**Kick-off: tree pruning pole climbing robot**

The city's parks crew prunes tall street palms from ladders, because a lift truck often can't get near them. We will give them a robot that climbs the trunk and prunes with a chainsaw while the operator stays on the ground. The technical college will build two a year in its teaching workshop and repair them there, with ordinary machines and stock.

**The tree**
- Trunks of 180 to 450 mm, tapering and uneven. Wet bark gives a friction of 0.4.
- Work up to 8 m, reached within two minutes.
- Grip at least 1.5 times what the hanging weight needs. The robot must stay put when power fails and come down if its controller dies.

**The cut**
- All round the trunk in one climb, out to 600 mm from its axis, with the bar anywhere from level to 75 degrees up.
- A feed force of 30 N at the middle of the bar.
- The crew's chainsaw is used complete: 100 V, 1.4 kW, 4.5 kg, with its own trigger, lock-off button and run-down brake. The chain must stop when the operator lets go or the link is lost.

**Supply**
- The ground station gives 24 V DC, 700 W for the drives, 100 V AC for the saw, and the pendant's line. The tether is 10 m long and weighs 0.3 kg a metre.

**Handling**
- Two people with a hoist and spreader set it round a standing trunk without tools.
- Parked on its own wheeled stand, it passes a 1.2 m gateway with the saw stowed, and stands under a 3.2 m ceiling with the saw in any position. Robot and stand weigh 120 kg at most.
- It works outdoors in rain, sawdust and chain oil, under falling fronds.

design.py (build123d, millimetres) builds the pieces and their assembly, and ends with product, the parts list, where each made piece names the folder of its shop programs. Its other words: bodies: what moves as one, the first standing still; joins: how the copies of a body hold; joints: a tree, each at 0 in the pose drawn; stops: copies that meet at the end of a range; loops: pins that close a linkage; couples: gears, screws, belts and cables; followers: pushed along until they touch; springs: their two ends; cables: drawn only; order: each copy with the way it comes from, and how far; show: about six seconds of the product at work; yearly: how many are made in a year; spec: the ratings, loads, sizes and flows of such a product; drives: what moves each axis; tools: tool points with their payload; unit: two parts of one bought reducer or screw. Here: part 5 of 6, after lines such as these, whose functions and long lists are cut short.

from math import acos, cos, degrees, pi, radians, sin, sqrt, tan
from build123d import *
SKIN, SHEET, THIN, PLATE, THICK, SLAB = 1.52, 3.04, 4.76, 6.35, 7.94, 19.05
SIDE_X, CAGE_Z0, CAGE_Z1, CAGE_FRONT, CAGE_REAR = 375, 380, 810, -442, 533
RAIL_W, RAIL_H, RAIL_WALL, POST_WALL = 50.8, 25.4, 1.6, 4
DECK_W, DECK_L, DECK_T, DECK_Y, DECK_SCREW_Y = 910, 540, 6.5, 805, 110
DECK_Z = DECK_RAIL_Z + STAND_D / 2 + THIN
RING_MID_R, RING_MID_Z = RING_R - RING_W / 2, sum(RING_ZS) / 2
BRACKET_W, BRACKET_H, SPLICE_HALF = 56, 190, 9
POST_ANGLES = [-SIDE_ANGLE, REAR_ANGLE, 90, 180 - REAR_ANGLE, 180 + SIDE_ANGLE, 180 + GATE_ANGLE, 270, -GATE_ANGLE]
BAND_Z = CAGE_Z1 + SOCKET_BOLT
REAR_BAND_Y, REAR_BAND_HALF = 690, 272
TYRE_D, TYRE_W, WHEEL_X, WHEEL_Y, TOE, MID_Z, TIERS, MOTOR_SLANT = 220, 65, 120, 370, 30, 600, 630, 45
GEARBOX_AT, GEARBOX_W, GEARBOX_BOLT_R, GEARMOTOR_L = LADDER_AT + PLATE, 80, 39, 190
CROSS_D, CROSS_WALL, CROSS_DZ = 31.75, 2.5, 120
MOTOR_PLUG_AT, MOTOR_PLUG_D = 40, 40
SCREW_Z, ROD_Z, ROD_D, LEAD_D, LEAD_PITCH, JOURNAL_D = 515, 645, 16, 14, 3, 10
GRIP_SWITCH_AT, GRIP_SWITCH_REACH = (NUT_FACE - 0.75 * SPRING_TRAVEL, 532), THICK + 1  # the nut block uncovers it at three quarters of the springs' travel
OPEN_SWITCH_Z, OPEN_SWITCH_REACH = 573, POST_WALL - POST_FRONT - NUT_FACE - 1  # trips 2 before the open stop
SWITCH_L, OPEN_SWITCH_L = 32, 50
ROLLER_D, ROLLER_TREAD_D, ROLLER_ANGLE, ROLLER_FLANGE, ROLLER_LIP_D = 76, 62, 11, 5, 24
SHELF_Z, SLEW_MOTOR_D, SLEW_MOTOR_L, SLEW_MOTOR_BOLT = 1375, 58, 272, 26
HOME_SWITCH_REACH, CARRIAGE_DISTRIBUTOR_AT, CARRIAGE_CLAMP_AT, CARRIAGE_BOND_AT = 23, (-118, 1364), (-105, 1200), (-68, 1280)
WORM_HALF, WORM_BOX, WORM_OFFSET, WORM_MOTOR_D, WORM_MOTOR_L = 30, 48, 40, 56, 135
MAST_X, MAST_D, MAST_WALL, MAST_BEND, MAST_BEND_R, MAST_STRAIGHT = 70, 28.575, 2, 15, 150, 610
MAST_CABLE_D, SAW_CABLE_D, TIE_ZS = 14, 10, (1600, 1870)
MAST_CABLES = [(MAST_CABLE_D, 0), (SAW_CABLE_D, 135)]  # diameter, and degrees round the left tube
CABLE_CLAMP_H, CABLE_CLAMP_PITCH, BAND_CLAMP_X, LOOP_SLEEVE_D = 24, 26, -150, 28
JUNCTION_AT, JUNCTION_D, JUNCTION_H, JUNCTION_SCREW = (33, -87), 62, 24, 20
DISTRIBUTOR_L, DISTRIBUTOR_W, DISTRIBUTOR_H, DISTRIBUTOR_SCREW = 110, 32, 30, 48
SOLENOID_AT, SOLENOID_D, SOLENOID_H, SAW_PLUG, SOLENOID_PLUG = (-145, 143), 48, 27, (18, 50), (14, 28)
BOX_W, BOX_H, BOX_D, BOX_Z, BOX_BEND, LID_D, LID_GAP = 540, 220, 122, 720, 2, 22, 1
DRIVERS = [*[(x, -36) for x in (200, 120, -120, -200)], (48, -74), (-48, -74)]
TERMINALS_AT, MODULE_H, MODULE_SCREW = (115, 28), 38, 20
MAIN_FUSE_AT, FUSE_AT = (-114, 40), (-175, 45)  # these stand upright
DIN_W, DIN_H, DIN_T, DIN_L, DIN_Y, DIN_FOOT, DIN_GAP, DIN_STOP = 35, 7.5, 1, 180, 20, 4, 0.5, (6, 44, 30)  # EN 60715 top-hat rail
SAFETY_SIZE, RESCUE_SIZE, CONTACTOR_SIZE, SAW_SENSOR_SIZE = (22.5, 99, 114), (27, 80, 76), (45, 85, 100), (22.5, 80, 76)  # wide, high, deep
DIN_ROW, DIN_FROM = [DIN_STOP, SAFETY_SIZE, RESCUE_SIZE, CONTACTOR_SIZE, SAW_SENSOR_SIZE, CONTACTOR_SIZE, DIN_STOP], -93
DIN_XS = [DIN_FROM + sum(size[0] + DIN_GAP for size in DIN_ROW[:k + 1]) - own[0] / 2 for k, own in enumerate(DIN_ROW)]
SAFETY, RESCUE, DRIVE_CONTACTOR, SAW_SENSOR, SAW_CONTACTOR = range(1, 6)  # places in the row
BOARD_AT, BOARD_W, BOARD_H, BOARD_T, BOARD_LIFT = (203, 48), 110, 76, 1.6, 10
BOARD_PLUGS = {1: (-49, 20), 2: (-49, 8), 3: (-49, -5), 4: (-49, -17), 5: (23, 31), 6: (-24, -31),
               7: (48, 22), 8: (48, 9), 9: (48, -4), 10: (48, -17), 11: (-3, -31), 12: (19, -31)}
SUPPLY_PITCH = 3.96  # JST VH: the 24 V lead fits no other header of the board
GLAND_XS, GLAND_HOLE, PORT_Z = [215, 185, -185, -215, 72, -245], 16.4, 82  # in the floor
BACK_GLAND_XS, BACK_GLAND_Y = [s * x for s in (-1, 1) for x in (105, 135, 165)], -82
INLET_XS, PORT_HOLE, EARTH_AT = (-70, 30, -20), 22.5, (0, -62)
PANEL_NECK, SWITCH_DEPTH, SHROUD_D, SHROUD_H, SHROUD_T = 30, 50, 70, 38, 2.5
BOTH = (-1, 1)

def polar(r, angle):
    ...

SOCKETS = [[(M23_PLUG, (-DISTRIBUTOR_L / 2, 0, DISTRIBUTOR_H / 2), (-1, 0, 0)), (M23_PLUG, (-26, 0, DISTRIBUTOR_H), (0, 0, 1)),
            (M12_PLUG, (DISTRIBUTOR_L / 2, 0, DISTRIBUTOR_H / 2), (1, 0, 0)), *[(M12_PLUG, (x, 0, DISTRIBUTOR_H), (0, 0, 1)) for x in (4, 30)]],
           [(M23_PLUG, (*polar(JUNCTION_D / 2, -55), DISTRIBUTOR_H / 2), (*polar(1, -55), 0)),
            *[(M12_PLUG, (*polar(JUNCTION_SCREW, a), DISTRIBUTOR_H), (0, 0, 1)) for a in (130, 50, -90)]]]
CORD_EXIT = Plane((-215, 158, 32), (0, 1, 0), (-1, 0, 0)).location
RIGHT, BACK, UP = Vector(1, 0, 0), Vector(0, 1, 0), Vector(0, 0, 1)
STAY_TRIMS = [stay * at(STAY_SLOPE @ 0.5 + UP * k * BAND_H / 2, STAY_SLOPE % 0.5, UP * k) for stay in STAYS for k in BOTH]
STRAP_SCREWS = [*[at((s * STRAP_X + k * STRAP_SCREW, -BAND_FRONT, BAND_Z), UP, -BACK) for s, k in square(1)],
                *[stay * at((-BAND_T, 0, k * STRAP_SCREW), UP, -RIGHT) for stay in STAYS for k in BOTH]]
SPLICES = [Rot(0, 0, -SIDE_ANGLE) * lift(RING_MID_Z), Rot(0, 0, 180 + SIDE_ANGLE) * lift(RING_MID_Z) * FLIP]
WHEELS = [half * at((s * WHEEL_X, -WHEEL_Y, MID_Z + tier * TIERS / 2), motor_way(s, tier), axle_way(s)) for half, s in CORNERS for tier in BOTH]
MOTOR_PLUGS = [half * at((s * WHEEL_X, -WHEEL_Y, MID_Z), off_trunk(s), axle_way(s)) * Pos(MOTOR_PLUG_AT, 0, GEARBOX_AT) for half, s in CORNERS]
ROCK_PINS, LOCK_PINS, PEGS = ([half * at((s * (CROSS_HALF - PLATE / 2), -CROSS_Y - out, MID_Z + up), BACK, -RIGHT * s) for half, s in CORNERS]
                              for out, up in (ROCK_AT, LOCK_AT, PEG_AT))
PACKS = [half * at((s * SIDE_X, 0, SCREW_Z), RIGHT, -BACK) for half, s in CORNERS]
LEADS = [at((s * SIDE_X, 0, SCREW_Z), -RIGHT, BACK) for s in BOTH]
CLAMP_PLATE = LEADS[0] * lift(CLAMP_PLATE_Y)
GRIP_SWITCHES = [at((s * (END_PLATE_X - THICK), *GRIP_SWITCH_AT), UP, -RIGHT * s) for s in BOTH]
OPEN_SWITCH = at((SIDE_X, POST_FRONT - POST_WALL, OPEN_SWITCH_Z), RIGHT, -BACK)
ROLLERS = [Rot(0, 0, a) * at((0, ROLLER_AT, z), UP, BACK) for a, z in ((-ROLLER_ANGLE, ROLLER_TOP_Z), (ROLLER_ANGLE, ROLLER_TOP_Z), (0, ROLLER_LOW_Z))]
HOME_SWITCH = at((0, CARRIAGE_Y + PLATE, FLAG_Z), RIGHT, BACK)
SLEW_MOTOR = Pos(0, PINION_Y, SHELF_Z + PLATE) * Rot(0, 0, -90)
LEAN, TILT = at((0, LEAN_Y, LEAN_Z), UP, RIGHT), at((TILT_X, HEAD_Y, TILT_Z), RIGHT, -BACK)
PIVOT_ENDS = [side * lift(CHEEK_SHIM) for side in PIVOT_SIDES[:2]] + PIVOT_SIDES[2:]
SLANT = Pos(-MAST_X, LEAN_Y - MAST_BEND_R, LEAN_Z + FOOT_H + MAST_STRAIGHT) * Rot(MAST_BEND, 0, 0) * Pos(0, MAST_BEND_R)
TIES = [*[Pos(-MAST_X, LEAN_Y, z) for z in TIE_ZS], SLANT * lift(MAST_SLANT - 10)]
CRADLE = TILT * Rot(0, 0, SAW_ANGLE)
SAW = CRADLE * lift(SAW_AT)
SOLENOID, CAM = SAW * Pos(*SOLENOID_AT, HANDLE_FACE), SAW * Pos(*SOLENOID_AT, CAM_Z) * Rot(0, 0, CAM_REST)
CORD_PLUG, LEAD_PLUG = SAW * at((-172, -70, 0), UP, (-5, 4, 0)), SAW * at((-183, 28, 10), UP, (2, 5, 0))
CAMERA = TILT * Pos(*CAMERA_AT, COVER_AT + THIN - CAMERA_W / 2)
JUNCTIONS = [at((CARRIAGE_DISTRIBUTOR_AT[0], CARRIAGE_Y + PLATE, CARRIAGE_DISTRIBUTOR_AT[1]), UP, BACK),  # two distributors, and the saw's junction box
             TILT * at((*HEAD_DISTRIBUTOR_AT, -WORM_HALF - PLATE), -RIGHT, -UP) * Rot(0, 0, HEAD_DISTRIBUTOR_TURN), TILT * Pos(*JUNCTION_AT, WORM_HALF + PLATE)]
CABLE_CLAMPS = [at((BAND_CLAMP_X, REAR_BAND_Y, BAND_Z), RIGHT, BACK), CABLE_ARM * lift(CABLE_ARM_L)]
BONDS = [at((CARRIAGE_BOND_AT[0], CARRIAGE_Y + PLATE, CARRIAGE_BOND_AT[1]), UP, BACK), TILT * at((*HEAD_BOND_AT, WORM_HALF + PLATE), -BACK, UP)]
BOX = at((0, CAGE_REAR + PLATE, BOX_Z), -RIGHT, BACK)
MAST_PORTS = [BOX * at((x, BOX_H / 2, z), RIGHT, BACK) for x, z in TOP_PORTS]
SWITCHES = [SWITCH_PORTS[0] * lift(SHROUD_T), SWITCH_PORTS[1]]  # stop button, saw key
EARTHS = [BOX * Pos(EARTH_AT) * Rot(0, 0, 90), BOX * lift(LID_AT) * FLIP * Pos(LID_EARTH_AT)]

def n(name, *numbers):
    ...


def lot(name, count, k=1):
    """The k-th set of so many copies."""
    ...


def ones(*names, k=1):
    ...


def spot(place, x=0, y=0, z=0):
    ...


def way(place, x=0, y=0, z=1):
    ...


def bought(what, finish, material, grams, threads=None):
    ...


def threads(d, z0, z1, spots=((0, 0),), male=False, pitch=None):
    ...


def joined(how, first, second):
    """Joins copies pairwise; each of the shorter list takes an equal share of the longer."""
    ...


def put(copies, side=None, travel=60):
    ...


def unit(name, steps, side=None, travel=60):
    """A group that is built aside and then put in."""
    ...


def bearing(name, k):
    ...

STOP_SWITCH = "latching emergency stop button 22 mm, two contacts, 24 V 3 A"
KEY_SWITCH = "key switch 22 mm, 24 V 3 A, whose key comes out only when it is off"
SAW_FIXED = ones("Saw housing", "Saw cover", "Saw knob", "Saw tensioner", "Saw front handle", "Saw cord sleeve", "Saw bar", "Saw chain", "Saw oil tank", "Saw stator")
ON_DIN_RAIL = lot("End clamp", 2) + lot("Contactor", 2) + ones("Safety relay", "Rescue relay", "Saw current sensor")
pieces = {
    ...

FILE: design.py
    **{name: bought(what, "nickel", "zinc", 45, threads(22, 0, -12, male=True, pitch=1)) for name, what in {
        "Drive inlet": "keyed power inlet socket, 2 x 2 poles, 24 V 50 A", "Mains inlet": "mains inlet socket keyed for 100 V, 30 A, 2 poles and leading earth",
        "Pendant socket": "keyed signal inlet socket, 19 poles, 24 V 5 A"}.items()},
    "Stop button": bought(STOP_SWITCH, "#c41e22 plastic", "PA6", 35, threads(22, 0, -12, male=True, pitch=1)),
    "Stop contacts": bought(STOP_SWITCH, "black plastic", "PA6", 25),
    "Stop shroud": bought("guard collar 70 for a 22 mm mushroom head", "#e0b010 plastic", "PA6", 25),
    "Saw key switch": bought(KEY_SWITCH, "black plastic", "PA6", 40, threads(22, 0, -12, male=True, pitch=1)),
    "Key contacts": bought(KEY_SWITCH, "black plastic", "PA6", 25),
    "Panel nut": bought("panel nut M22x1", "nickel", "brass", 10, threads(22, 0, 5, pitch=1)),
}

CARRIERS, SIDES = ("front carrier", "rear carrier"), ("left screw", "right screw")
NUTS = ("clamp", "front right nut", "rear right nut", "rear left nut")
SPRUNG = ("front slide 1", "front slide 2", "rear carrier", "rear carrier")
FOUR, EIGHT = range(1, 5), range(1, 9)


def slide_copies(k):
    return ones("End plate", "Spring block", "Slide block", "Carrier pin", k=k) + lot("Spring bolt", 2, k) + lot("Guide bush", 2, k) + lot("Rod wiper", 4, k) + lot("Block screw", 4, k)


def carrier_copies(k):
    return [copy for count, names in {
        2: ("Carrier tube", "Yoke", "Yoke peg", "Ladder plate", "Tie plate", "Motor plug", "Plug screw"),
        4: ("Tube collar", "Collar pin", "Carrier plug", "Wheel housing", "Bearing spacer", "Wheel motor"),
        8: ("Wheel bearing outer",), 16: ("Wheel motor screw",)}.items() for name in names for copy in lot(name, count, k)]


def brackets(*posts):
    """The brackets on these posts of the ring."""
    every = n("Latch bracket", 1) + lot("Ring bracket", 3) + n("Latch bracket", 2) + lot("Ring bracket", 3, 2)
    return [every[k - 1] for k in posts]


bodies = {
    "stand": n("Stand leg"),
    **{f"castor {k}": n("Castor wheel", k) for k in range(1, 7)},
    "frame": [copy for count, names in {
        1: ("Ring gear", "Gate gear", "Belt", "Belt guard", "Clamp motor plate", "Clamp motor", "Control box", "Box lid", "Lid gasket", "Fuse block", "Main fuse",
            "Safety relay", "Saw current sensor", "Controller board", "Drive inlet", "Mains inlet", "Pendant socket", "Idler stud", "Idler nut", "Stop button",
            "Stop contacts", "Stop shroud", "Saw key switch", "Key contacts", "Rescue relay", "DIN rail",
            "Terminal block", "Guard band", "Rear band", "Home flag", "Open sensor", "Cable clamp", "Cable clamp screw", "Cable clamp nut"),
        2: ("Bottom rail", "Top rail", "Middle post", "Cross rail", "Box bar", "Hoop bar", "Side slope", "Side post", "Hoop post", "Ring rail", "Gate rail",
            "Guard strap", "Rear stay", "Knee tie", "Guide rod", "Motor pillar", "Contactor", "Earth stud", "Earth nut", "Earth lug", "Earth lock nut",
            "Splice plate", "Latch bracket", "Gate shoe", "Gate pin", "Guard spacer", "Guard screw", "Box end", "Mast gland", "Mast gland nut", "Breather", "End clamp"),
        3: ("Rail nut",),
        4: ("End post", "Hoop slope", "Ring post", "Latch pin", "Rod collar", "Flange bearing", "Pillar screw", "Clamp motor screw",
            "Lid screw", "Box screw", "Board spacer", "Strut socket", "Strut bolt", "Strut nut", "Strut washer", "Crush sleeve", "Lifting eye", "Band trim", "Stay trim"),
        6: ("Strut leg", "Ring bracket", "Motor driver"), 7: ("Panel nut",),
        8: ("Gear lug", "Gear screw", "Splice screw", "Strap screw", "Strap nut", "Flange bearing screw", "Flange bearing washer", "Flange bearing nut", "Board screw"),
        12: ("Post cap", "Gland", "Gland nut"), 21: ("Module screw",)}.items() for name in names for copy in lot(name, count)],
    "idler": n("Idler wheel"),
    **{side: ones("Lead screw", "Front lead screw", "Screw coupling", "Stop collar", "Pulley", "Pulley set screw", k=k) + lot("Coupling pin", 2, k)
       + n("Flange bearing ring", k, k + 2) + n("Clamp motor output") * (k == 1) for k, side in enumerate(SIDES, 1)},
    **{f"nut {k}": ones("Nut block", "Lead nut", k=k) + lot("Lead nut screw", 2, k) + lot("Clamp spring", 2, k) + n("Guide bush", 8 + k) for k in FOUR},
    **{f"front slide {k}": slide_copies(k) for k in (1, 2)},
    "front carrier": carrier_copies(1),
    "rear carrier": carrier_copies(2) + slide_copies(3) + slide_copies(4) + n("Carrier pin", 5, 6) + lot("Grip sensor", 2),
    **{f"wheel {k}": ones("Axle", "Wheel hub", "Rim", "Tyre", "Wheel motor output", "Axle key", "Axle spacer", "Axle washer", "Axle screw", "Wheel washer", "Wheel screw", k=k)
       + lot("Hub screw", 3, k) + lot("Wheel bearing inner", 2, k) for k in EIGHT},
    "carriage": ones("Carriage plate", "Motor shelf", "Spring lug", "Roller spring", "Rocker bolt", "Rocker nut", "Slew motor", "Home sensor", "Pivot motor", "Distributor", "Bond screw")
    + ones("Cable clamp", "Cable clamp screw", k=2) + n("Earth lug", 3) + lot("Stop peg", 4) + lot("Roller bearing inner", 4) + lot("Slew motor screw", 4) + lot("Pivot housing screw", 8)
    + ones("Heel rib", "Backstop lug", "Backstop screw", "Backstop nut", "Cable arm", "Cable arm screw") + lot("Cheek shim", 2) + lot("Nut bar", 2)
    + [copy for name in ("Junction screw", "Carriage cheek", "Top roller boss", "Roller spacer", "Roller bolt", "Pivot housing", "Pivot bearing outer", "Inner rib", "Outer rib")
       for copy in lot(name, 2)],
    "rocker": ones("Roller rocker", "Draw bolt") + ones("Roller spacer", "Roller bolt", k=3) + lot("Roller bearing inner", 2, 3),
    **{f"roller {k}": n("Track roller", k) + lot("Roller bearing outer", 2, k) for k in (1, 2, 3)},
    "pinion": ones("Pinion", "Slew motor shaft", "Pinion set screw"),
    "mast": ones("Lean shaft", "Pivot motor output", "Head front plate", "Head rear plate", "Head cover", "Camera bracket", "Camera", "Camera lens", "Junction box")
    + [copy for name in ("Lean shim", "Pivot bearing inner", "Pivot spacer", "Shaft washer", "Shaft screw", "Mast foot", "Mast tube", "Mast cap", "Mast plug", "Cover spacer", "Cover screw")
       for copy in lot(name, 2)] + lot("Shaft key", 3) + lot("Head screw", 8) + lot("Camera screw", 4) + lot("Blanking screw", 6) + lot("Cable tie", 3)
    + ones("Pivot motor", "Bond screw", k=2) + n("Head distributor") + n("Earth lug", 4) + n("Junction screw", 3, 4, 5, 6)
    + lot("Pivot housing", 2, 2) + lot("Pivot bearing outer", 2, 2) + lot("Pivot housing screw", 8, 2),
    "saw": ones("Tilt shaft", "Hub key", "Hub ring", "Cradle hub", "Saw cradle", "Saw screw", "Handle pad", "Solenoid", "Solenoid plug", "Saw plug") + SAW_FIXED
    + lot("Cradle screw", 4) + n("Pivot motor output", 2) + n("Shaft key", 4) + n("Pivot spacer", 3) + lot("Tilt shim", 2)
    + [copy for name in ("Pivot bearing inner", "Shaft washer", "Shaft screw") for copy in lot(name, 2, 2)]
    + lot("Saw spacer", 4) + lot("Handle plate", 2) + lot("Solenoid screw", 2) + lot("Handle spacer", 3) + lot("Saw bolt", 3) + lot("Saw nut", 3),
    "cam": ones("Solenoid shaft", "Trigger cam", "Cam set screw"),
    "trigger": n("Saw trigger"),
    "sprocket": n("Saw spindle"),
    "armature": n("Saw armature"),
}

# All welds are TIG.
joins = [
    *[join for first, second in (
        (lot("Stand rail", 4), n("Stand leg", 1, 2)), (lot("Stand rail", 4), n("Stand leg", 3, 4)), (lot("Deck rail", 2), n("Stand leg", 3, 4)),
        (lot("Deck rail", 2), lot("Tail leg", 2)), (lot("Stand cross tube", 3), lot("Stand leg", 4) + lot("Tail leg", 2)),
        (n("Stand stretcher"), n("Stand rail", 1, 3)), (lot("Stand arm", 4), lot("Stand leg", 4)), (lot("Stand pin", 4), lot("Stand arm", 4)),
        (lot("Stand brace", 2), n("Stand cross tube")), (lot("Stand brace", 2), n("Stand rail", 1, 3)),
        (lot("Gusset", 6), n("Stand leg", 1, 2, 3, 4, 1, 2)), (lot("Gusset", 6), lot("Stand arm", 4) + n("Stand cross tube", 1, 1)),
        (lot("Leg plug", 6), lot("Stand leg", 4) + lot("Tail leg", 2)), (lot("Deck tab", 4), lot("Deck rail", 2)),
        *[(posts, lot(rail, 2)) for posts in (n("End post", 1, 3, 2, 4), lot("Middle post", 2)) for rail in ("Bottom rail", "Top rail")],
        (n("Cross rail", 1), lot("Bottom rail", 2)), (n("Cross rail", 2), lot("Top rail", 2)), (n("Box bar", 1, 2, 1, 2), lot("Cross rail", 2)),
        (n("Strut socket", 1, 3, 2, 4), lot("Top rail", 2)), (lot("Gate shoe", 2), lot("Top rail", 2)), (lot("Lifting eye", 4), lot("Top rail", 2)),
        (lot("Box end", 2), n("Control box")),
        (lot("Strut leg", 6), lot("Hoop slope", 4) + lot("Side slope", 2)), (lot("Hoop slope", 4), lot("Hoop bar", 2)), (lot("Side slope", 2), lot("Side post", 2)),
        (lot("Hoop post", 2), lot("Hoop bar", 2)), (lot("Guard strap", 2) + lot("Rear stay", 2), lot("Hoop bar", 2)), (lot("Knee tie", 2), n("Strut leg", 3, 5, 4, 6)),
        (brackets(5, 1, 7, 3, 2, 4, 6, 8), lot("Side post", 2) + lot("Hoop post", 2) + lot("Ring post", 4)), (lot("Gear lug", 8), brackets(*EIGHT)),
        *[(brackets(*EIGHT), n("Ring rail", k) * 5 + n("Gate rail", k) * 3) for k in (1, 2)], (n("Home flag"), brackets(3)),
        (n("Yoke", 1, 2, 1, 2, 3, 4, 3, 4), lot("Carrier tube", 4)), (lot("Tube collar", 8), lot("Ladder plate", 4)),
        (n("Ladder plate", 1, 2, 1, 2, 3, 4, 3, 4), lot("Tie plate", 4)),
        (lot("Carriage cheek", 2) + lot("Top roller boss", 2) + ones("Spring lug", "Backstop lug"), n("Carriage plate")), (lot("Stop peg", 4), lot("Carriage cheek", 2)),
        (lot("Inner rib", 2) + lot("Outer rib", 2), n("Carriage plate")), (lot("Inner rib", 2), n("Motor shelf")), (lot("Inner rib", 2), lot("Carriage cheek", 2)),
        (n("Heel rib"), ones("Carriage plate", "Carriage cheek")),
        (lot("Mast foot", 2), lot("Mast tube", 2)), (lot("Mast cap", 2), lot("Mast tube", 2)))
      for join in joined("weld", first, second)],
    *joined("tie", lot("Cable tie", 3), n("Mast tube")),
    *joined("clamp", lot("Rod collar", 4), lot("Guide rod", 2)), *joined("clamp", lot("Stop collar", 2), lot("Lead screw", 2)),
    *joined("press", lot("Coupling pin", 4), lot("Screw coupling", 2)), *joined("press", n("Coupling pin", 1, 3, 2, 4), lot("Front lead screw", 2) + lot("Lead screw", 2)),
    *joined("press", lot("Collar pin", 8), lot("Tube collar", 8)), *joined("press", n("Collar pin", 1, 3, 2, 4, 5, 7, 6, 8), lot("Carrier tube", 4)),
    *joined("snap", lot("Carrier pin", 6), n("End plate", 1, 2, 3, 4, 3, 4)), *joined("snap", lot("Latch pin", 4), lot("Latch bracket", 2)),
    *joined("snap", lot("Gate pin", 2), n("Guard band")), *joined("glue", n("Lid gasket"), n("Box lid")),
    *joined("snap", ON_DIN_RAIL, n("DIN rail")), *joined("glue", lot("Band trim", 4), n("Rear band")), *joined("glue", lot("Stay trim", 4), lot("Rear stay", 2)),
    *joined("press", lot("Leg cap", 6), lot("Stand leg", 4) + lot("Tail leg", 2)),
    *joined("press", n("Post cap", 5, 1, 7, 3, 2, 4, 6, 8), lot("Side post", 2) + lot("Hoop post", 2) + lot("Ring post", 4)),
    *joined("press", lot("Post cap", 4, 3), lot("Ring post", 4)), *joined("press", lot("Mast plug", 2), lot("Mast tube", 2)),
    *joined("press", n("Carrier plug", 1, 3, 2, 4, 5, 7, 6, 8), lot("Carrier tube", 4)), *joined("glue", lot("Deck pad", 4), n("Deck")),
    *joined("press", lot("Guide bush", 8), lot("Slide block", 4)), *joined("press", lot("Guide bush", 4, 3), lot("Nut block", 4)),
    *joined("press", lot("Rod wiper", 16), lot("Slide block", 4)),
    *joined("press", lot("Wheel bearing inner", 16), lot("Axle", 8)), *joined("press", lot("Pivot bearing inner", 4), ones("Lean shaft", "Tilt shaft")),
    *joined("press", lot("Roller bearing outer", 6), lot("Track roller", 3)), *joined("press", lot("Pivot bearing outer", 4), lot("Pivot housing", 4)),
    *joined("press", lot("Flange bearing ring", 4), lot("Front lead screw", 2) + lot("Lead screw", 2)),  # a push fit, locked by the ring's own set screws
]


def stand_side(k):
    inward = -RIGHT * BOTH[k - 1]
    return [put(n("Stand leg", k)), put(lot("Stand rail", 2, k), BACK), put(n("Stand leg", k + 2), BACK), put(n("Deck rail", k), BACK), put(n("Tail leg", k), BACK),
            put(n("Leg plug", k, k + 2, k + 4), -UP), put(n("Stand arm", k, k + 2), inward), put(n("Stand pin", k, k + 2), UP),
            put(n("Gusset", k, k + 2), inward - UP), put(lot("Deck tab", 2, k), UP)]


def stand_steps():
    return [*stand_side(1), put(lot("Stand cross tube", 3) + n("Stand stretcher"), RIGHT), *unit("stand side", stand_side(2), RIGHT, 150),
            put(lot("Stand brace", 2), -UP), put(n("Gusset", 5, 6), -BACK), put(lot("Castor fork", 6) + lot("Castor wheel", 6), -UP),
            put(lot("Leg cap", 6), UP), put(n("Deck"), UP, 250), put(lot("Deck screw", 4) + lot("Deck pad", 4), UP)]


def cage_side(k):
    """The three posts are welded while a ground bar through their rod holes keeps them in line."""
    return [put(n("Bottom rail", k)), put(n("End post", k, k + 2) + n("Middle post", k), UP), put(n("Top rail", k), UP), put(n("Strut socket", k, k + 2) + n("Gate shoe", k), UP),
            put(lot("Lifting eye", 2, k), -RIGHT * BOTH[k - 1])]


def pack_steps(k):
    out, side = way(PACKS[k - 1]), RIGHT * spot(PACKS[k - 1]).X / SIDE_X
    nut = [put(n("Nut block", k)), put(n("Guide bush", 8 + k), out), put(n("Lead nut", k), -out), put(lot("Lead nut screw", 2, k), -out)]
    pack = [put(n("Spring block", k)), put(lot("Clamp spring", 2, k), out), *unit(f"nut block {k}", nut, out), put(lot("Spring bolt", 2, k), out, 150)]
    block = [put(n("Slide block", k)), put(n("Guide bush", 2 * k - 1), -out), put(n("Guide bush", 2 * k), out),
             put(n("Rod wiper", 4 * k - 3, 4 * k - 1), -out, 15), put(n("Rod wiper", 4 * k - 2, 4 * k), out, 15)]
    return [*unit(f"slide {k}", block, side, 90), *unit(f"spring pack {k}", pack, side, 90)]


def screwed_in(name, hand):
    """Each lead screw is run through its own nut, from its own end of the cage; the four nuts are set level before the couplings are pinned."""
    return [{**put(n(name, k), BACK * hand, 540), "lead": hand * LEAD_PITCH, "at": spot(lead)} for k, lead in enumerate(LEADS, 1)]


def clamp_steps():
    motor = [put(ones("Clamp motor", "Clamp motor output")), put(n("Clamp motor plate"), -BACK), put(lot("Clamp motor screw", 4), -BACK)]
    return [put(lot("Motor pillar", 2), BACK), put(lot("Pillar screw", 2), -BACK, 30), *[step for k in FOUR for step in pack_steps(k)],
            put(n("Rod collar", 1, 3) + lot("Stop collar", 2), UP, 40), put(lot("Guide rod", 2), BACK, 1000), put(n("Rod collar", 2, 4), BACK),
            *screwed_in("Lead screw", 1), put(lot("Screw coupling", 2), -BACK), *screwed_in("Front lead screw", -1), put(lot("Coupling pin", 4), UP, 30),
            put(lot("Flange bearing", 2) + lot("Flange bearing ring", 2), -BACK), put(lot("Flange bearing", 2, 2) + lot("Flange bearing ring", 2, 2), BACK, 130),
            put(n("Flange bearing nut", 1, 2, 5, 6), -RIGHT), put(n("Flange bearing nut", 3, 4, 7, 8), RIGHT),
            *[put(lot(name, 4, k), BACK * s) for k, s in enumerate(BOTH, 1) for name in ("Flange bearing washer", "Flange bearing screw")],
            put(lot("Pulley", 2), BACK, 90), put(lot("Pulley set screw", 2), UP, 15), put(ones("Idler stud", "Idler wheel"), BACK), put(n("Idler nut"), -BACK),
            {"put": n("Belt"), "in_place": "wound"},  # the endless belt is laid on with the idler raised
            put(lot("Guard spacer", 2), BACK), put(n("Belt guard"), BACK, 90), put(lot("Guard screw", 2), BACK),
            *unit("clamp drive", motor, BACK), put(lot("Pillar screw", 2, 2), BACK), put(n("Open sensor"), -BACK),
            *[put(copies, way(ROCK_PINS[k - 1])) for k in FOUR for copies in (n("End plate", k), lot("Block screw", 4, k))]]


def wheel_steps(k):
    out = way(WHEELS[k - 1])
    spindle = [put(n("Axle", k)), put(n("Wheel housing", k), out, 130), put(bearing("Wheel", 2 * k - 1), out, 130), put(ones("Bearing spacer", "Axle spacer", k=k), out, 130),
               put(bearing("Wheel", 2 * k), out, 130)]
    wheel = [put(ones("Rim", "Tyre", k=k)), put(n("Wheel hub", k), -out), put(lot("Hub screw", 3, k), -out)]
    return [*unit(f"wheel spindle {k}", spindle, -out, 95), put(ones("Wheel motor", "Wheel motor output", k=k), out, 95), put(lot("Wheel motor screw", 4, k), -out, 40),
            *[put(n(name, k), out) for name in ("Axle key", "Axle washer", "Axle screw")]], \
           [*unit(f"wheel set {k}", wheel, -out, 45), *[put(n(name, k), -out, 30) for name in ("Wheel washer", "Wheel screw")]]


def carrier_steps(k):
    """A carrier is hung on its two pegs and pinned: the rear one with four pins, the front one with two, on which it rocks."""
    steps, out = [put(lot("Carrier tube", 2, k))], BACK * BOTH[k - 1]
    corners = [(c, -way(ROCK_PINS[c - 1])) for c in (2 * k - 1, 2 * k)]
    for c, side in corners:
        steps += [*unit(f"ladder {c}", [put(n("Ladder plate", c)), put(lot("Tube collar", 2, c), -side)], side, 250), put(lot("Collar pin", 2, c), UP, 50),
                  put(n("Yoke", c), side), put(n("Yoke peg", c), side)]
    steps += [put(n("Tie plate", 2 * k - 1), -UP), put(n("Tie plate", 2 * k), UP), *[put(lot("Carrier plug", 2, c), side) for c, side in corners]]
    steps += [step for stage in (0, 1) for w in range(4 * k - 3, 4 * k + 1) for step in wheel_steps(w)[stage]]
    steps += [put(n(name, c), way(MOTOR_PLUGS[c - 1]) * s) for c, _ in corners for name, s in (("Motor plug", 1), ("Plug screw", -1))]
    path = [UP * 16, out * 400] if k == 1 else [UP * 16, out * 12, UP * 750]
    return [{"group": CARRIERS[k - 1], "steps": steps}, {"put": [f"@{CARRIERS[k - 1]}"], "path": path},
            *[put(n("Carrier pin", c) + (n("Carrier pin", c + 2) + n("Grip sensor", 5 - c)) * (k == 2), -side, 40) for c, side in corners]]


def crown_steps(k, rail, gear, band, strap, posts):
    """The gate (k = 1) or the main ring (k = 2), with its hoop and guard."""
    out = BACK * BOTH[k - 1]
    return [put(n(rail, 1)), put(brackets(*posts), UP), put(n(rail, 2), UP), *[put(n("Gear lug", b), (*polar(1, POST_ANGLES[b - 1]), 0)) for b in posts],
            put(lot("Ring post", 2, 3 - k) + n("Hoop post", k) + lot("Side post", 2) * (k == 2), UP, 400), put(n("Hoop bar", k), -UP),
            put(lot("Hoop slope", 2, k) + lot("Side slope", 2) * (k == 2), -UP), put(lot("Strut leg", 2, k) + n("Strut leg", 5, 6) * (k == 2), -UP),
            *[put(lot("Knee tie", 2), -UP, 130), put(n("Home flag"), BACK)] * (k == 2), put(lot(strap, 2), out), put(n(band), out),
            *[put(lot(name, 2, j), way(STRAP_SCREWS[2 * j - 1]) * side, 30) for j in (2 * k - 1, 2 * k) for name, side in (("Strap screw", 1), ("Strap nut", -1))],
            put(n(gear), UP, 220), put(n("Gear screw", *posts) + n("Post cap", *posts), UP, 120), put(lot("Post cap", 2, 7 - k), -UP, 30)]


def gate_steps():
    """At the tree, six pins free the gate and two the front carrier, without a tool. The rails are lined up once, on the splice screws."""
    gate = crown_steps(1, "Gate rail", "Gate gear", "Guard band", "Guard strap", range(6, 9))
    for k, splice in enumerate(SPLICES, 1):
        out = way(splice, *polar(1, -2 * SPLICE_HALF), 0)
        gate += [put(n("Splice plate", k), way(splice, *polar(1, 90 - 2 * SPLICE_HALF), 0), 100), put(lot("Splice screw", 4, k), out)]
    return [*unit("gate", gate, -BACK, 400), *[put(n("Gate pin", k), RIGHT * s) for k, s in enumerate(BOTH, 1)],
            *[put(lot("Latch pin", 2, k), way(splice, 1, 0, 0)) for k, splice in enumerate(SPLICES, 1)]]


def pivot_end_steps(k):
    out = way(PIVOT_ENDS[k - 1])
    return [put(n("Lean shim", k) if k < 3 else n("Tilt shim", k - 2), out, 80),
            *unit(f"pivot housing {k}", [put(n("Pivot housing", k)), put(bearing("Pivot", k), -out)], out, 80), put(lot("Pivot housing screw", 4, k), out),
            put(n("Pivot spacer", k) if k < 4 else n("Hub ring"), out)]


def shaft_end_steps(k):
    return [put(n(name, k), way(PIVOT_ENDS[k - 1])) for name in ("Shaft washer", "Shaft screw")]


def roller_steps(k):
    out = way(ROLLERS[k - 1])
    roller = [put(n("Track roller", k)), put(bearing("Roller", 2 * k - 1), -out), put(bearing("Roller", 2 * k), -out), put(n("Roller spacer", k), out)]
    return [*unit(f"track roller {k}", roller, UP if k < 3 else -out, 80), put(n("Roller bolt", k), -out, 70)]


def carriage_steps():
    slew = [put(ones("Slew motor", "Slew motor shaft")), put(n("Pinion"), -UP), put(n("Pinion set screw"), BACK)]
    steps = [put(n("Carriage plate")), put(lot("Carriage cheek", 2), BACK), put(lot("Inner rib", 2) + lot("Outer rib", 2) + n("Heel rib"), BACK), put(n("Motor shelf"), BACK),
             put(lot("Top roller boss", 2) + ones("Spring lug", "Backstop lug"), -BACK), *[put(lot("Stop peg", 2, k), RIGHT * s) for k, s in enumerate(BOTH, 1)],
             put(n("Roller rocker"), -BACK), put(n("Rocker bolt"), -BACK), put(n("Rocker nut"), BACK, 20),
             put(n("Roller spring"), -BACK), put(n("Draw bolt"), UP, 85),  # the draw bolt is run home once the carriage hangs on the ring
             *roller_steps(3), put(ones("Pivot motor", "Pivot motor output"), BACK, 120), put(lot("Cheek shim", 2), BACK, 120),
             *unit("lean shaft", [put(n("Lean shaft")), put(n("Shaft key"), UP)], RIGHT, 220), *pivot_end_steps(1), *pivot_end_steps(2),
             put(n("Shaft key", 2, 3), UP, 30)]
    return [{"group": "carriage", "steps": steps}, {"put": ["@carriage"], "path": [[0, 0, -8], [0, 120, 0]]}, *roller_steps(1), *roller_steps(2),
            put(n("Backstop screw"), -UP, 30), put(n("Backstop nut"), -UP, 20),
            *unit("slew drive", slew, BACK, 120), put(lot("Nut bar", 2), BACK, 120), put(lot("Slew motor screw", 4), UP, 30),
            put(ones("Home sensor", "Cable clamp") + n("Earth lug", 3), BACK), put(ones("Bond screw", "Cable clamp screw"), BACK), put(n("Cable clamp nut"), -BACK, 10)]


def mast_steps():
    steps = []
    for k, s in enumerate(BOTH, 1):
        steps += [*unit(f"upright {k}", [put(n("Mast foot", k)), put(n("Mast tube", k), UP), put(n("Mast cap", k), UP), put(n("Mast plug", k), UP)], RIGHT * s, 80), *shaft_end_steps(k)]
    head = [put(ones("Pivot motor", "Pivot motor output", k=2)), *unit("tilt shaft", [put(n("Tilt shaft")), put(n("Shaft key", 4), way(CRADLE, 1, 0, 0))], -BACK, 120),
            put(n("Head rear plate"), BACK), *pivot_end_steps(3), put(n("Head front plate"), -BACK), *pivot_end_steps(4), *shaft_end_steps(3),
            put(n("Hub key"), -BACK, 30), put(n("Junction box") + n("Earth lug", 4), -BACK), put(lot("Junction screw", 2, 3) + n("Bond screw", 2), -BACK),
            put(n("Head distributor"), BACK), put(lot("Junction screw", 2, 2), BACK)]
    cover = [put(n("Head cover")), put(n("Camera bracket"), -BACK), put(ones("Camera", "Camera lens"), BACK), put(lot("Camera screw", 4) + lot("Blanking screw", 6), -BACK)]
    trigger = [put(n("Handle plate", 2)), put(ones("Solenoid", "Solenoid shaft"), -BACK), put(lot("Solenoid screw", 2), BACK), put(n("Handle pad"), BACK),
               put(n("Trigger cam"), BACK), put(n("Cam set screw"), way(CAM, -1, 0, 0))]
    return [*steps, *unit("head", head, UP, 200), put(lot("Head screw", 4), BACK), put(lot("Head screw", 4, 2), -BACK),
            *unit("cradle", [put(n("Cradle hub")), put(n("Saw cradle"), -BACK), put(lot("Cradle screw", 4), -BACK)], -BACK), *shaft_end_steps(4),
            put(lot("Cover spacer", 2), -BACK), *unit("head cover", cover, -BACK), put(lot("Cover screw", 2), -BACK, 70),
            put(lot("Saw spacer", 4), -BACK), put(n("Handle plate", 1), -BACK), put(SAW_FIXED + ones("Saw armature", "Saw spindle", "Saw trigger"), -BACK), put(n("Saw screw"), BACK),
            put(lot("Handle spacer", 3), -BACK, 120), *unit("trigger drive", trigger, -BACK), put(lot("Saw bolt", 3), -BACK, 130), put(lot("Saw nut", 3), BACK),
            put(ones("Saw plug", "Solenoid plug"), -BACK)]


def earth_steps(k):
    inward = way(EARTHS[k - 1])
    return [put(n("Earth stud", k), -inward), *[put(n(name, k), inward, 140) for name in ("Earth nut", "Earth lug", "Earth lock nut")]]


def box_steps():
    modules = lot("Motor driver", 6) + ones("Fuse block", "Main fuse", "Terminal block", "DIN rail")
    steps = [put(n("Control box")), put(lot("Box end", 2), BACK, 140), *earth_steps(1),
             put(modules + lot("Board spacer", 4), BACK, 140), put(lot("Module screw", 21) + lot("Board screw", 4), -BACK), put(lot("Rail nut", 3), BACK, 140),
             put(lot("Gland", 6) + ones("Drive inlet", "Mains inlet", "Pendant socket"), -UP),
             put(lot("Gland nut", 6) + lot("Panel nut", 3), UP, 40), put(lot("Gland", 6, 2), -BACK), put(lot("Gland nut", 6, 2), BACK, 140),
             put(lot("Mast gland", 2), UP), put(lot("Mast gland nut", 2), -UP, 40),
             put(n("Stop shroud"), RIGHT), put(ones("Stop button", "Saw key switch"), RIGHT), put(n("Panel nut", 4, 5), -RIGHT, 40),
             put(ones("Stop contacts", "Key contacts"), -RIGHT, 40), put(lot("Breather", 2), -RIGHT), put(n("Panel nut", 6, 7), RIGHT, 40),
             put(ON_DIN_RAIL, BACK, 140), put(n("Controller board"), BACK, 140), put(lot("Board screw", 4, 2), BACK, 140)]
    lid = [put(n("Box lid")), put(n("Lid gasket"), -BACK), *earth_steps(2)]
    return [*unit("control box", steps, BACK, 120), put(lot("Box screw", 4), BACK, 140), *unit("box lid", lid, BACK),
            put(lot("Lid screw", 2), RIGHT, 30), put(lot("Lid screw", 2, 2), -RIGHT, 30)]

order = [
    *stand_steps(),
    *unit("cage", [*cage_side(1), put(lot("Cross rail", 2), RIGHT), *unit("cage side", cage_side(2), RIGHT), put(lot("Box bar", 2), BACK)], UP),
    *clamp_steps(), *carrier_steps(2), *carrier_steps(1), *box_steps(),
    *unit("ring", crown_steps(2, "Ring rail", "Ring gear", "Rear band", "Rear stay", range(1, 6)), UP, 750),
    *[step for k, s in enumerate(BOTH, 1) for step in (
        {"put": n("Crush sleeve", k, k + 2), "path": [-RIGHT * s * 34, UP * 40, BACK * 45, RIGHT * s * 150]}, put(n("Strut bolt", k, k + 2), RIGHT * s),
        *[{"put": n(name, k, k + 2), "path": [-RIGHT * s * 16, UP * 40, BACK * 45, RIGHT * s * 150]} for name in ("Strut washer", "Strut nut")])],
    put(lot("Band trim", 4), UP, 20), *[put(n("Stay trim", k), way(trim), 12) for k, trim in enumerate(STAY_TRIMS, 1)],
    *gate_steps(), *carriage_steps(), *mast_steps(), put(n("Distributor"), BACK, 120), put(lot("Junction screw", 2), BACK, 120),
    put(n("Cable arm"), BACK, 120), put(n("Cable arm screw"), -BACK, 30), put(n("Cable clamp", 2), BACK), put(n("Cable clamp screw", 2), BACK),
    {"put": lot("Cable tie", 3), "in_place": "tied"},
]


def cable(d, *stops):
    """Stops are (body, point) or (body, point, direction); without a direction the cable heads from the stop before to the next."""
    points = [Vector(stop[1]) for stop in stops]
    onward = lambda k: (points[k] - points[k - 1]).normalized() + (points[k + 1] - points[k]).normalized()
    return {"d": d, "finish": "black rubber", "through": [[stop[0], points[k], (Vector(stop[2]) if stop[2:] else onward(k)).normalized()] for k, stop in enumerate(stops)]}


def port(body, place, point, out, sign=-1):
    """Where a cable enters a part, or with sign 1 leaves it."""
    return body, spot(place, *point), way(place, *out) * sign


def junction(angle, sign=-1):
    return port("mast", JUNCTIONS[2], (*polar(JUNCTION_D / 2, angle), JUNCTION_H / 2), (*polar(1, angle), 0), sign)


def socket(k, number, sign=1):
    """The end of a plug in the carriage's (k = 0) or the head's distributor."""
    (_, length), mouth, out = SOCKETS[k][number]
    return port(("carriage", "mast")[k], JUNCTIONS[k], Vector(mouth) + Vector(out) * length, out, sign)


def laid(body, d, *corners):
    """Stops along straight runs from corner to corner, each corner rounded to four diameters."""
    points = [Vector(corner) for corner in corners]
    runs = [(b - a).normalized() for a, b in zip(points, points[1:])]
    bends = [(body, corner + run * side * 4 * d * tan(radians(before.get_angle(after) / 2)), run)
             for corner, before, after in zip(points[1:], runs, runs[1:]) for side, run in zip(BOTH, (before, after))]
    return [(body, points[0], runs[0]), *bends, (body, points[-1], runs[-1])]


def wired(d, start, end, *corners):
    """Stops of a lead in the box. Each end is a terminal, and the point to which the lead runs straight out of it."""
    return laid("frame", d, *[spot(BOX, *corner) for corner in (*start, *corners, *end[::-1])])


def lead(d, *route):
    return cable(d, *wired(d, *route))


def terminal(point, out):
    return Vector(point), Vector(point) + out


def on_module(module, x, y, out):
    return terminal((module[0] + x, module[1] + y, SKIN + MODULE_H), UP * out)


def on_rail(k, x, z, out):
    """In the top of a unit on the DIN rail, or with a negative out in its underside."""
    return terminal((DIN_XS[k] + x, DIN_Y + BOTH[out > 0] * DIN_ROW[k][1] / 2, z), BACK * out)


def on_board(k, out, pin=0, pitch=2.5):
    return terminal((BOARD_AT[0] + BOARD_PLUGS[k][0], BOARD_AT[1] + BOARD_PLUGS[k][1] - pitch * pin, SKIN + BOARD_LIFT + BOARD_T), UP * out)


def on_inlet(k, angle, out):
    x, z = polar(5.5, angle)
    return terminal((INLET_XS[k] + x, PANEL_NECK - BOX_H / 2, PORT_Z + z), BACK * out)


def on_switch(k, y, out):
    return terminal(spot(BOX.inverse() * SWITCHES[k], y, 0, -SWITCH_DEPTH), RIGHT * out)


def on_stud(k, y, out):
    lug = BOX.inverse() * EARTHS[k]
    return terminal(spot(lug, 16, y, SKIN + 7), way(lug, out, 0, 0))


def floor_gland(x, inside):
    return (x, -BOX_H / 2 - 27, PORT_Z), (x, inside - BOX_H / 2, PORT_Z)


def back_gland(x, inside):
    return (x, BACK_GLAND_Y, -26), (x, BACK_GLAND_Y, inside)


def from_driver(x):
    """A motor's cable, from its driver's terminals out through the floor."""
    return wired(7, on_module((x, -56), 0, 0, PORT_Z - SKIN - MODULE_H), floor_gland(x, 0)[:1])


PORT_Y, DUCT_Z = spot(BOX, z=PORT_Z).Y, CAGE_Z1 - RAIL_H / 2


def along_rail(s, lane):
    """From under the box, forward inside a top rail, and down in front of its post."""
    x, y = s * (SIDE_X + 10 * lane), PORT_Y + 12 * lane
    return [("frame", (s * 295, y, 548 if s > 0 else 560), RIGHT * s), ("frame", (x, y, 700), UP), ("frame", (x, CAGE_REAR + 5, DUCT_Z), -BACK),
            ("frame", (x, CAGE_FRONT, DUCT_Z), -BACK), ("frame", (x, CAGE_FRONT - 32, DUCT_Z - 35), -UP)]


def rear_loop(s, x, lane):
    """From a gland in the box's back to the rear carrier, hanging deep enough for the clamp's whole travel."""
    y = 478 - 11 * lane
    return [("frame", (s * (x - 25), y, 590), -UP - RIGHT * s * 0.6), ("frame", (s * (x - 55), y, 510), -UP),
            ("rear carrier", (s * (x + 10), y, 450), RIGHT * s), ("rear carrier", (s * (x + 80), y, 530), UP + RIGHT * s * 0.4)]


def wheel_cables(k):
    """From the driver to the carrier's plug, with a loop for the clamp's travel, and from the plug to the motor."""
    wheel, plug, body, upper = WHEELS[k - 1], MOTOR_PLUGS[(k - 1) // 2], CARRIERS[k > 4], k % 2 == 0
    s, tier, hand = round(spot(wheel).X / WHEEL_X), BOTH[upper], round(way(plug, 0, 1, 0).Z)
    if k > 4:
        x = 105 if upper else 135
        route = [*wired(7, on_module((-s * x, -20), 0, 0, 30), back_gland(-s * x, 70)), *rear_loop(s, x, not upper),
                 (body, (s * (278 + 6 * upper), 385 if upper else 402, 608 if upper else 588), -BACK + RIGHT * s * 0.3 * upper)]
    else:
        x, low, gland = s * (SIDE_X + 10 * (not upper)), 330 if upper else 270, s * (215 if upper else 185)
        route = [*from_driver(-gland), *along_rail(s, 0 if upper else 1), ("frame", (x, -480, low + 40), -UP),
                 (body, (x - s * 12, -515, low), -BACK - RIGHT * s * 0.4), (body, (x - s * 30, -540, 450), UP), (body, (s * (278 + 6 * upper), -400, 590 + 20 * upper), BACK)]
    side = -tier * round(way(wheel, 0, 1, 0).Z)
    return [cable(7, *route, port(body, plug, (-10 * tier, 0, MOTOR_PLUG_D + 2), (0, 0, 1))),
            cable(7, port(body, plug, (8, tier * hand * MOTOR_PLUG_D / 2, MOTOR_PLUG_D / 2 + 2), (0, tier * hand, 0), 1),
                  port(body, plug, (8, tier * hand * (CROSS_DZ + 10), MOTOR_PLUG_D / 2 + 2), (0, tier * hand, 0), 1),
                  port(body, wheel, (120, side * (GEARBOX_W - 5) / 2, GEARBOX_AT + GEARBOX_W / 2), (0, side, 0)))]


def grip_cable(k, *inside):
    s, body = BOTH[k], "rear carrier"
    return cable(4, *wired(4, *inside), *rear_loop(s, 165, 2), (body, (s * 262, 420, 562), -BACK), port(body, GRIP_SWITCHES[k], (0, 0, SWITCH_L - GRIP_SWITCH_REACH), (0, 0, 1)))


def hanging(aside):
    """The loop from the band's clamp to the arm's, 2700 long: aloft it hangs below the cage and follows half round the ring either way; on the stand its bight lies on the deck."""
    x, y, z = BAND_CLAMP_X, REAR_BAND_Y + LOOP_SLEEVE_D / 2, DECK_Z + DECK_T + LOOP_SLEEVE_D / 2 + 1
    return [(body, Vector(point) + Vector(across) * aside, heading) for body, point, heading, across in (
        ("frame", (x, y, 750), -UP, RIGHT), ("frame", (x, y, z + 120), -UP, RIGHT), ("frame", (x, y + 120, z), BACK, RIGHT),
        ("frame", (x + 230, y + 345, z), RIGHT, -BACK), ("frame", (x + 455, y + 170, z), -BACK, -RIGHT), ("frame", (x + 220, y + 6, z), -RIGHT, BACK),
        ("frame", (x + 100, y + 6, z + 120), UP, BACK), ("carriage", (x + 85, y + 6, BAND_Z), UP - BACK * 0.1, polar(1, 45)),
        ("carriage", spot(CABLE_CLAMPS[1], 0, 80, 25), UP - BACK * 0.3, RIGHT))]


def slew_loop(k):
    """From a gland in the box's roof through the band's clamp, the sleeve and the carriage's clamp."""
    bore = [(BOTH[k] * CABLE_CLAMP_PITCH / 2, y, CABLE_CLAMP_H / 2) for y in (-10, 10)]
    inside = (TERMINALS_AT[1] + 20, DIN_Y + CONTACTOR_SIZE[1] / 2)[k] - BOX_H / 2
    start, end = spot(MAST_PORTS[k], z=26), spot(CABLE_CLAMPS[0], *bore[0])
    return [*[port("frame", MAST_PORTS[k], (0, 0, z), (0, 0, 1), 1) for z in (inside, 26)], ("frame", (start + end) / 2 + UP * (end - start).length / 2, end - start),
            *[port("frame", CABLE_CLAMPS[0], mouth, (0, 1, 0), 1) for mouth in bore], *hanging(BOTH[k] * MAST_CABLES[1 - k][0] / 2),
            *[port("carriage", CABLE_CLAMPS[1], mouth, (0, 1, 0)) for mouth in bore[::-1]]]


def up_mast(k):
    """Through the three ties on the left tube."""
    d, angle = MAST_CABLES[k]
    return [port("mast", place, (*polar((MAST_D + d) / 2 + 0.2, angle), z), (0, 0, 1), 1) for place, z in ((TIES[0], -10), (TIES[1], 10), (SLANT, 0), (TIES[2], 8))]


cables = [
    *[run for k in EIGHT for run in wheel_cables(k)],
    # One woven polyamide abrasion sleeve, 2 thick, holds the control cable and the saw cable together from clamp to clamp
    cable(LOOP_SLEEVE_D, port("frame", CABLE_CLAMPS[0], (0, 9, LOOP_SLEEVE_D / 2), (0, 1, 0), 1), *hanging(0), port("carriage", CABLE_CLAMPS[1], (0, 9, LOOP_SLEEVE_D / 2), (0, 1, 0))),
    # Control cable to the carriage, and its leads: slew motor, lean motor, home sensor, earth
    cable(MAST_CABLE_D, *slew_loop(0), ("carriage", (-122, 520, 1256), -BACK), ("carriage", (-124, 478, 1230), -BACK - UP * 1.4), ("carriage", (-124, 435, 1203), -BACK), socket(0, 0, -1)),
    cable(6, socket(0, 2), ("carriage", (-108, 378, 1506)), ("carriage", (-82, 366, 1520), RIGHT), ("carriage", (-56, 366, 1520), RIGHT),
          port("carriage", SLEW_MOTOR, (*polar(SLEW_MOTOR_D / 2, -60), 138), (*polar(1, -60), 0))),
    cable(6, socket(0, 3), ("carriage", (-146, 505, 1335)), ("carriage", (-100, 552, 1276)), port("carriage", LEAN, (WORM_OFFSET, -150, -WORM_MOTOR_D / 2), (0, 0, -1))),
    cable(4, socket(0, 4), ("carriage", (-152, 512, 1345)), ("carriage", (-85, 540, 1302), RIGHT), ("carriage", (0, 470, 1300), -BACK),
          port("carriage", HOME_SWITCH, (0, 0, SWITCH_L - HOME_SWITCH_REACH), (0, 0, 1))),
    cable(3, port("carriage", JUNCTIONS[0], (-40, DISTRIBUTOR_W / 2, 8), (0, 1, 0), 1), port("carriage", BONDS[0], (16, 0, 2.5), (1, 0, 0))),
    # Control cable to the head, and its leads: tilt motor, camera, solenoid
    cable(MAST_CABLE_D, socket(0, 1), ("carriage", (-100, 550, 1405), UP + RIGHT * 0.3), ("mast", (-62, 490, 1500)), *up_mast(0),
          *[("mast", point) for point in ((-50, 381, 2170), (-58, 415, 2218), (-43, 421, 2256), (-6, 421, 2266))], socket(1, 0, -1)),
    cable(6, socket(1, 1), ("mast", (36, 514, 2139), -RIGHT), ("mast", (0, 478, 2140), -BACK), port("mast", TILT, (WORM_OFFSET, -165, -WORM_MOTOR_D / 2), (0, 0, -1))),
    cable(4, socket(1, 2), ("mast", (88, 502, 2184), UP), ("mast", (90, 478, 2206), -BACK), ("mast", (92, 370, 2216), -BACK),
          ("mast", (74, 304, 2245), UP - RIGHT * 0.4 - BACK * 0.5), port("mast", CAMERA, (0, 0, 0), (0, -1, 0))),
    cable(4, socket(1, 3), ("mast", (24, 502, 2182), UP * 0.5 - RIGHT), ("mast", (-50, 450, 2246)), ("mast", (-116, 384, 2270), -BACK), port("saw", SAW, (-98, 48, -34), (-5, 4, 1), 1),
          port("saw", SAW, (-135, 70, -33), (-5, 1, 0), 1), port("saw", LEAD_PLUG, (0, 0, SOLENOID_PLUG[1]), (0, 0, 1))),
    cable(4, port("saw", LEAD_PLUG, (0, 0, 0), (0, 0, -1), 1), port("saw", SAW, (-208, -50, 40), (-1, 0, 2), 1), port("saw", SAW, (-196, 85, 72), (1, 4, 0), 1),
          port("saw", SOLENOID, (*polar(SOLENOID_D / 2, 220), 12), (*polar(1, 220), 0))),
    # Saw cable to the junction box; its earth; the saw's cord, with a bight for the tilt, and its plug
    cable(SAW_CABLE_D, *slew_loop(1), ("carriage", (-105, 600, 1380), UP), ("mast", (-105, 510, 1495)), *up_mast(1),
          ("mast", (-88, 352, 2186), UP - BACK * 1.5 + RIGHT * 0.5), junction(-160)),
    cable(3, junction(30, 1), port("mast", BONDS[1], (16, 0, 2.5), (1, 0, 0))),
    cable(9, junction(-120, 1), ("mast", (-34, 342, 2110), -UP), ("mast", (-46, 308, 2070), -RIGHT * 0.6 - BACK),
          ("saw", (-72, 282, 2104), UP - RIGHT * 0.3), port("saw", CORD_PLUG, (0, 0, 0), (0, 0, -1))),
    cable(9, port("saw", CORD_PLUG, (0, 0, SAW_PLUG[1]), (0, 0, 1), 1), ("saw", spot(SAW, -285, 45, 15)), ("saw", spot(SAW, -310, 145, 32), UP),
          *[port("saw", SAW * CORD_EXIT, (0, 0, z), (0, 0, 1)) for z in (42, 0)]),
    # Clamp motor, and the grip and open sensors
    cable(7, *from_driver(GLAND_XS[4]), ("frame", (-130, 660, 510), -RIGHT), ("frame", (-230, 660, 522), -RIGHT), port("frame", CLAMP_PLATE, (-110, -10, THIN + 47), (0, 0, 1))),
    grip_cable(0, on_board(7, 17), back_gland(165, 41), (190, -17, 47)),
    grip_cable(1, on_board(8, 21), back_gland(-165, 70), (25, -56, 107)),
    cable(4, *wired(4, on_board(10, 10), floor_gland(GLAND_XS[5], 24), (142, -17, 98), (-182, -83, 94)), *along_rail(1, -1),
          ("frame", (SIDE_X - 10, -472, 620), -UP), port("frame", OPEN_SWITCH, (0, 0, OPEN_SWITCH_L - OPEN_SWITCH_REACH), (0, 0, 1))),
    # In the box, 24 V in single cores of 6 mm2: plus by main fuse and contactor 1 to the fuse block; minus, unswitched, to its 0 V bus; 2 x 1.5 mm2 to each driver
    lead(6, on_inlet(0, 0, 10), on_module(MAIN_FUSE_AT, 8, -27, 94)),
    lead(6, on_module(MAIN_FUSE_AT, 10, 28, 23), on_rail(DRIVE_CONTACTOR, -10, 70, 35)),
    lead(6, on_rail(DRIVE_CONTACTOR, -10, 76, -33), on_module(FUSE_AT, 12, -36, 16), (-115, -28, 84)),
    lead(6, on_inlet(0, 180, 14), on_module(FUSE_AT, -8, -36, 35)),
    lead(7, on_module(FUSE_AT, 22, 34, 16), on_module(DRIVERS[0], 0, 22, 20), (-77, 74, 108), (77, 26, 111)),
    lead(7, on_module(FUSE_AT, 22, 20, 18), on_module(DRIVERS[1], 0, 22, 17), (-72, 76, 99), (87, 45, 96)),
    lead(7, on_module(FUSE_AT, 22, 6, 29), on_module(DRIVERS[2], 0, 22, 29)),
    lead(7, on_module(FUSE_AT, -22, 0, 32), on_module(DRIVERS[3], 0, 22, 26)),
    lead(7, on_module(FUSE_AT, 22, -8, 48), on_module(DRIVERS[4], -24, 22, 45), (-74, -19, 111)),
    lead(7, on_module(FUSE_AT, 22, -22, 24), on_module(DRIVERS[5], -24, 22, 18), (-108, -33, 78)),
    # Control supply: both 3 A fuses to the safety relay, the first also to the board; 0 V from the bus to both
    lead(4, on_module(MAIN_FUSE_AT, -14, 14, 20), on_rail(SAFETY, -6, 45, 47)),
    lead(3, on_module(MAIN_FUSE_AT, -10, 28, 18), on_board(1, 12), (-57, 89, 82), (73, 92, 62)),
    lead(3, on_module(FUSE_AT, -22, 36, 16), on_rail(SAFETY, 6, 32, 32)),
    lead(3, on_module(FUSE_AT, -8, 36, 11), on_board(1, 10, 1, SUPPLY_PITCH), (-42, 92, 73), (89, 82, 59)),
    # Stop button and pendant to the safety relay; its first output to the board, and its second by the saw's key and the pendant's saw button
    lead(4, on_switch(0, 0, 11), on_rail(SAFETY, -6, 88, 19), (-113, 84, 82)),
    lead(4, on_inlet(2, 150, 10), on_rail(SAFETY, 6, 88, -10)),
    lead(4, on_rail(SAFETY, 6, 88, 20), on_board(2, 31, 1)),
    lead(3, on_rail(SAFETY, -6, 52, -15), on_switch(1, -6, 10)),
    lead(3, on_switch(1, -14, 10), on_inlet(2, 210, 11), (-149, -44, 74)),
    lead(3, on_inlet(2, 30, 10), on_board(2, 44, 2), (81, -24, 87)),
    # Coils, the first by way of the rescue relay, and the mirror contacts in series back to the safety relay
    lead(3, on_board(3, 24), on_rail(RESCUE, 8, 52, 14), (76, 66, 74)),
    lead(3, on_rail(RESCUE, 8, 30, 10), on_rail(DRIVE_CONTACTOR, 0, 30, 18)),
    lead(3, on_board(4, 40), on_rail(SAW_CONTACTOR, 14, 36, 23)),
    lead(3, on_rail(SAFETY, 6, 45, 18), on_rail(DRIVE_CONTACTOR, -14, 45, 10)),
    lead(3, on_rail(DRIVE_CONTACTOR, 14, 45, 13), on_rail(SAW_CONTACTOR, -14, 45, 13)),
    lead(3, on_rail(SAW_CONTACTOR, -14, 30, 12), on_rail(SAFETY, 6, 20, 14)),
    # Rescue key and bus from the pendant; the drivers' bus from the board, by the rescue relay, from driver to driver
    lead(4, on_inlet(2, 270, 10), on_rail(RESCUE, 8, 58, -10)),
    lead(3, on_board(5, 14), on_rail(RESCUE, -8, 52, 12), (77, 82, 44)),
    lead(3, on_rail(RESCUE, -8, 48, -11), on_module(DRIVERS[3], 24, -22, 13), (-100, -44, 50)),
    lead(3, on_module(DRIVERS[3], 24, 22, 12), on_module(DRIVERS[2], -24, 22, 14)),
    lead(3, on_module(DRIVERS[2], 24, -22, 13), on_module(DRIVERS[5], -24, -22, 13)),
    lead(3, on_module(DRIVERS[5], 24, -22, 13), on_module(DRIVERS[4], -24, -22, 13)),
    lead(3, on_module(DRIVERS[4], 24, -22, 13), on_module(DRIVERS[1], -24, -22, 13)),
    lead(3, on_module(DRIVERS[1], 24, 22, 12), on_module(DRIVERS[0], -24, 22, 14)),
    # Mains in double-insulated cores of 2.5 mm2: live by the current sensor, and neutral, to contactor 2
    lead(4, on_inlet(1, 240, 10), on_rail(SAW_SENSOR, -5, 56, -26)),
    lead(4, on_rail(SAW_SENSOR, 5, 56, -13), on_rail(SAW_CONTACTOR, 12, 62, -22)),
    lead(4, on_inlet(1, 0, 10), on_rail(SAW_CONTACTOR, -10, 76, -10)),
    # Drivers 5 and 6 to the control cable's terminals
    lead(6, on_module(DRIVERS[4], 10, 22, 19), on_module(TERMINALS_AT, -20, -15, 21), (81, -27, 68)),
    lead(6, on_module(DRIVERS[5], 24, 22, 16), on_module(TERMINALS_AT, -10, -15, 13), (76, -18, 104)),
    # Signals: pendant, video, home sensor with the 24 V for camera and encoders, solenoid, saw current
    lead(3, on_inlet(2, 90, 10), on_board(6, 10), (72, -37, 91)),
    lead(3, on_inlet(2, 330, 10), on_module(TERMINALS_AT, 2, -15, 10), (71, -34, 83)),
    lead(3, on_module(TERMINALS_AT, 22, 15, 16), on_board(9, 14)),
    lead(4, on_module(TERMINALS_AT, 22, -15, 26), on_board(12, 12)),
    lead(3, on_rail(SAW_SENSOR, 0, 20, 13), on_board(11, 14), (118, 70, 38)),
    # Earth: mains inlet to the box's stud, and on to the lid's and to the terminal that takes both mast cables' earth cores
    lead(3, on_inlet(1, 150, 10), on_stud(0, 0, 19), (8, -42, 42)),
    lead(3, on_stud(0, 2, 15), on_stud(1, 0, 10), (-65, -47, 70)),
    lead(3, on_stud(0, -2, 12), on_module(TERMINALS_AT, 12, -15, 14), (75, -27, 44), (88, -21, 49)),
]
CLIMB = 10000


def slewing(angle):
    return {"slew": angle, **{f"roller {k}": side * angle * 2 * RING_MID_R / ROLLER_TREAD_D for k, side in ((1, -1), (2, -1), (3, 1))}}


def climbing(height):
    return {"climb": height, **{f"wheel {k}": BOTH[(k - 1) // 2 % 2] * -degrees(2 * height / TYRE_D) for k in EIGHT}}


product = {
    "name": "Tree-pruning pole climbing robot",
    "yearly": 2,
    "pieces": pieces,
    "bodies": bodies,
    "joins": joins,
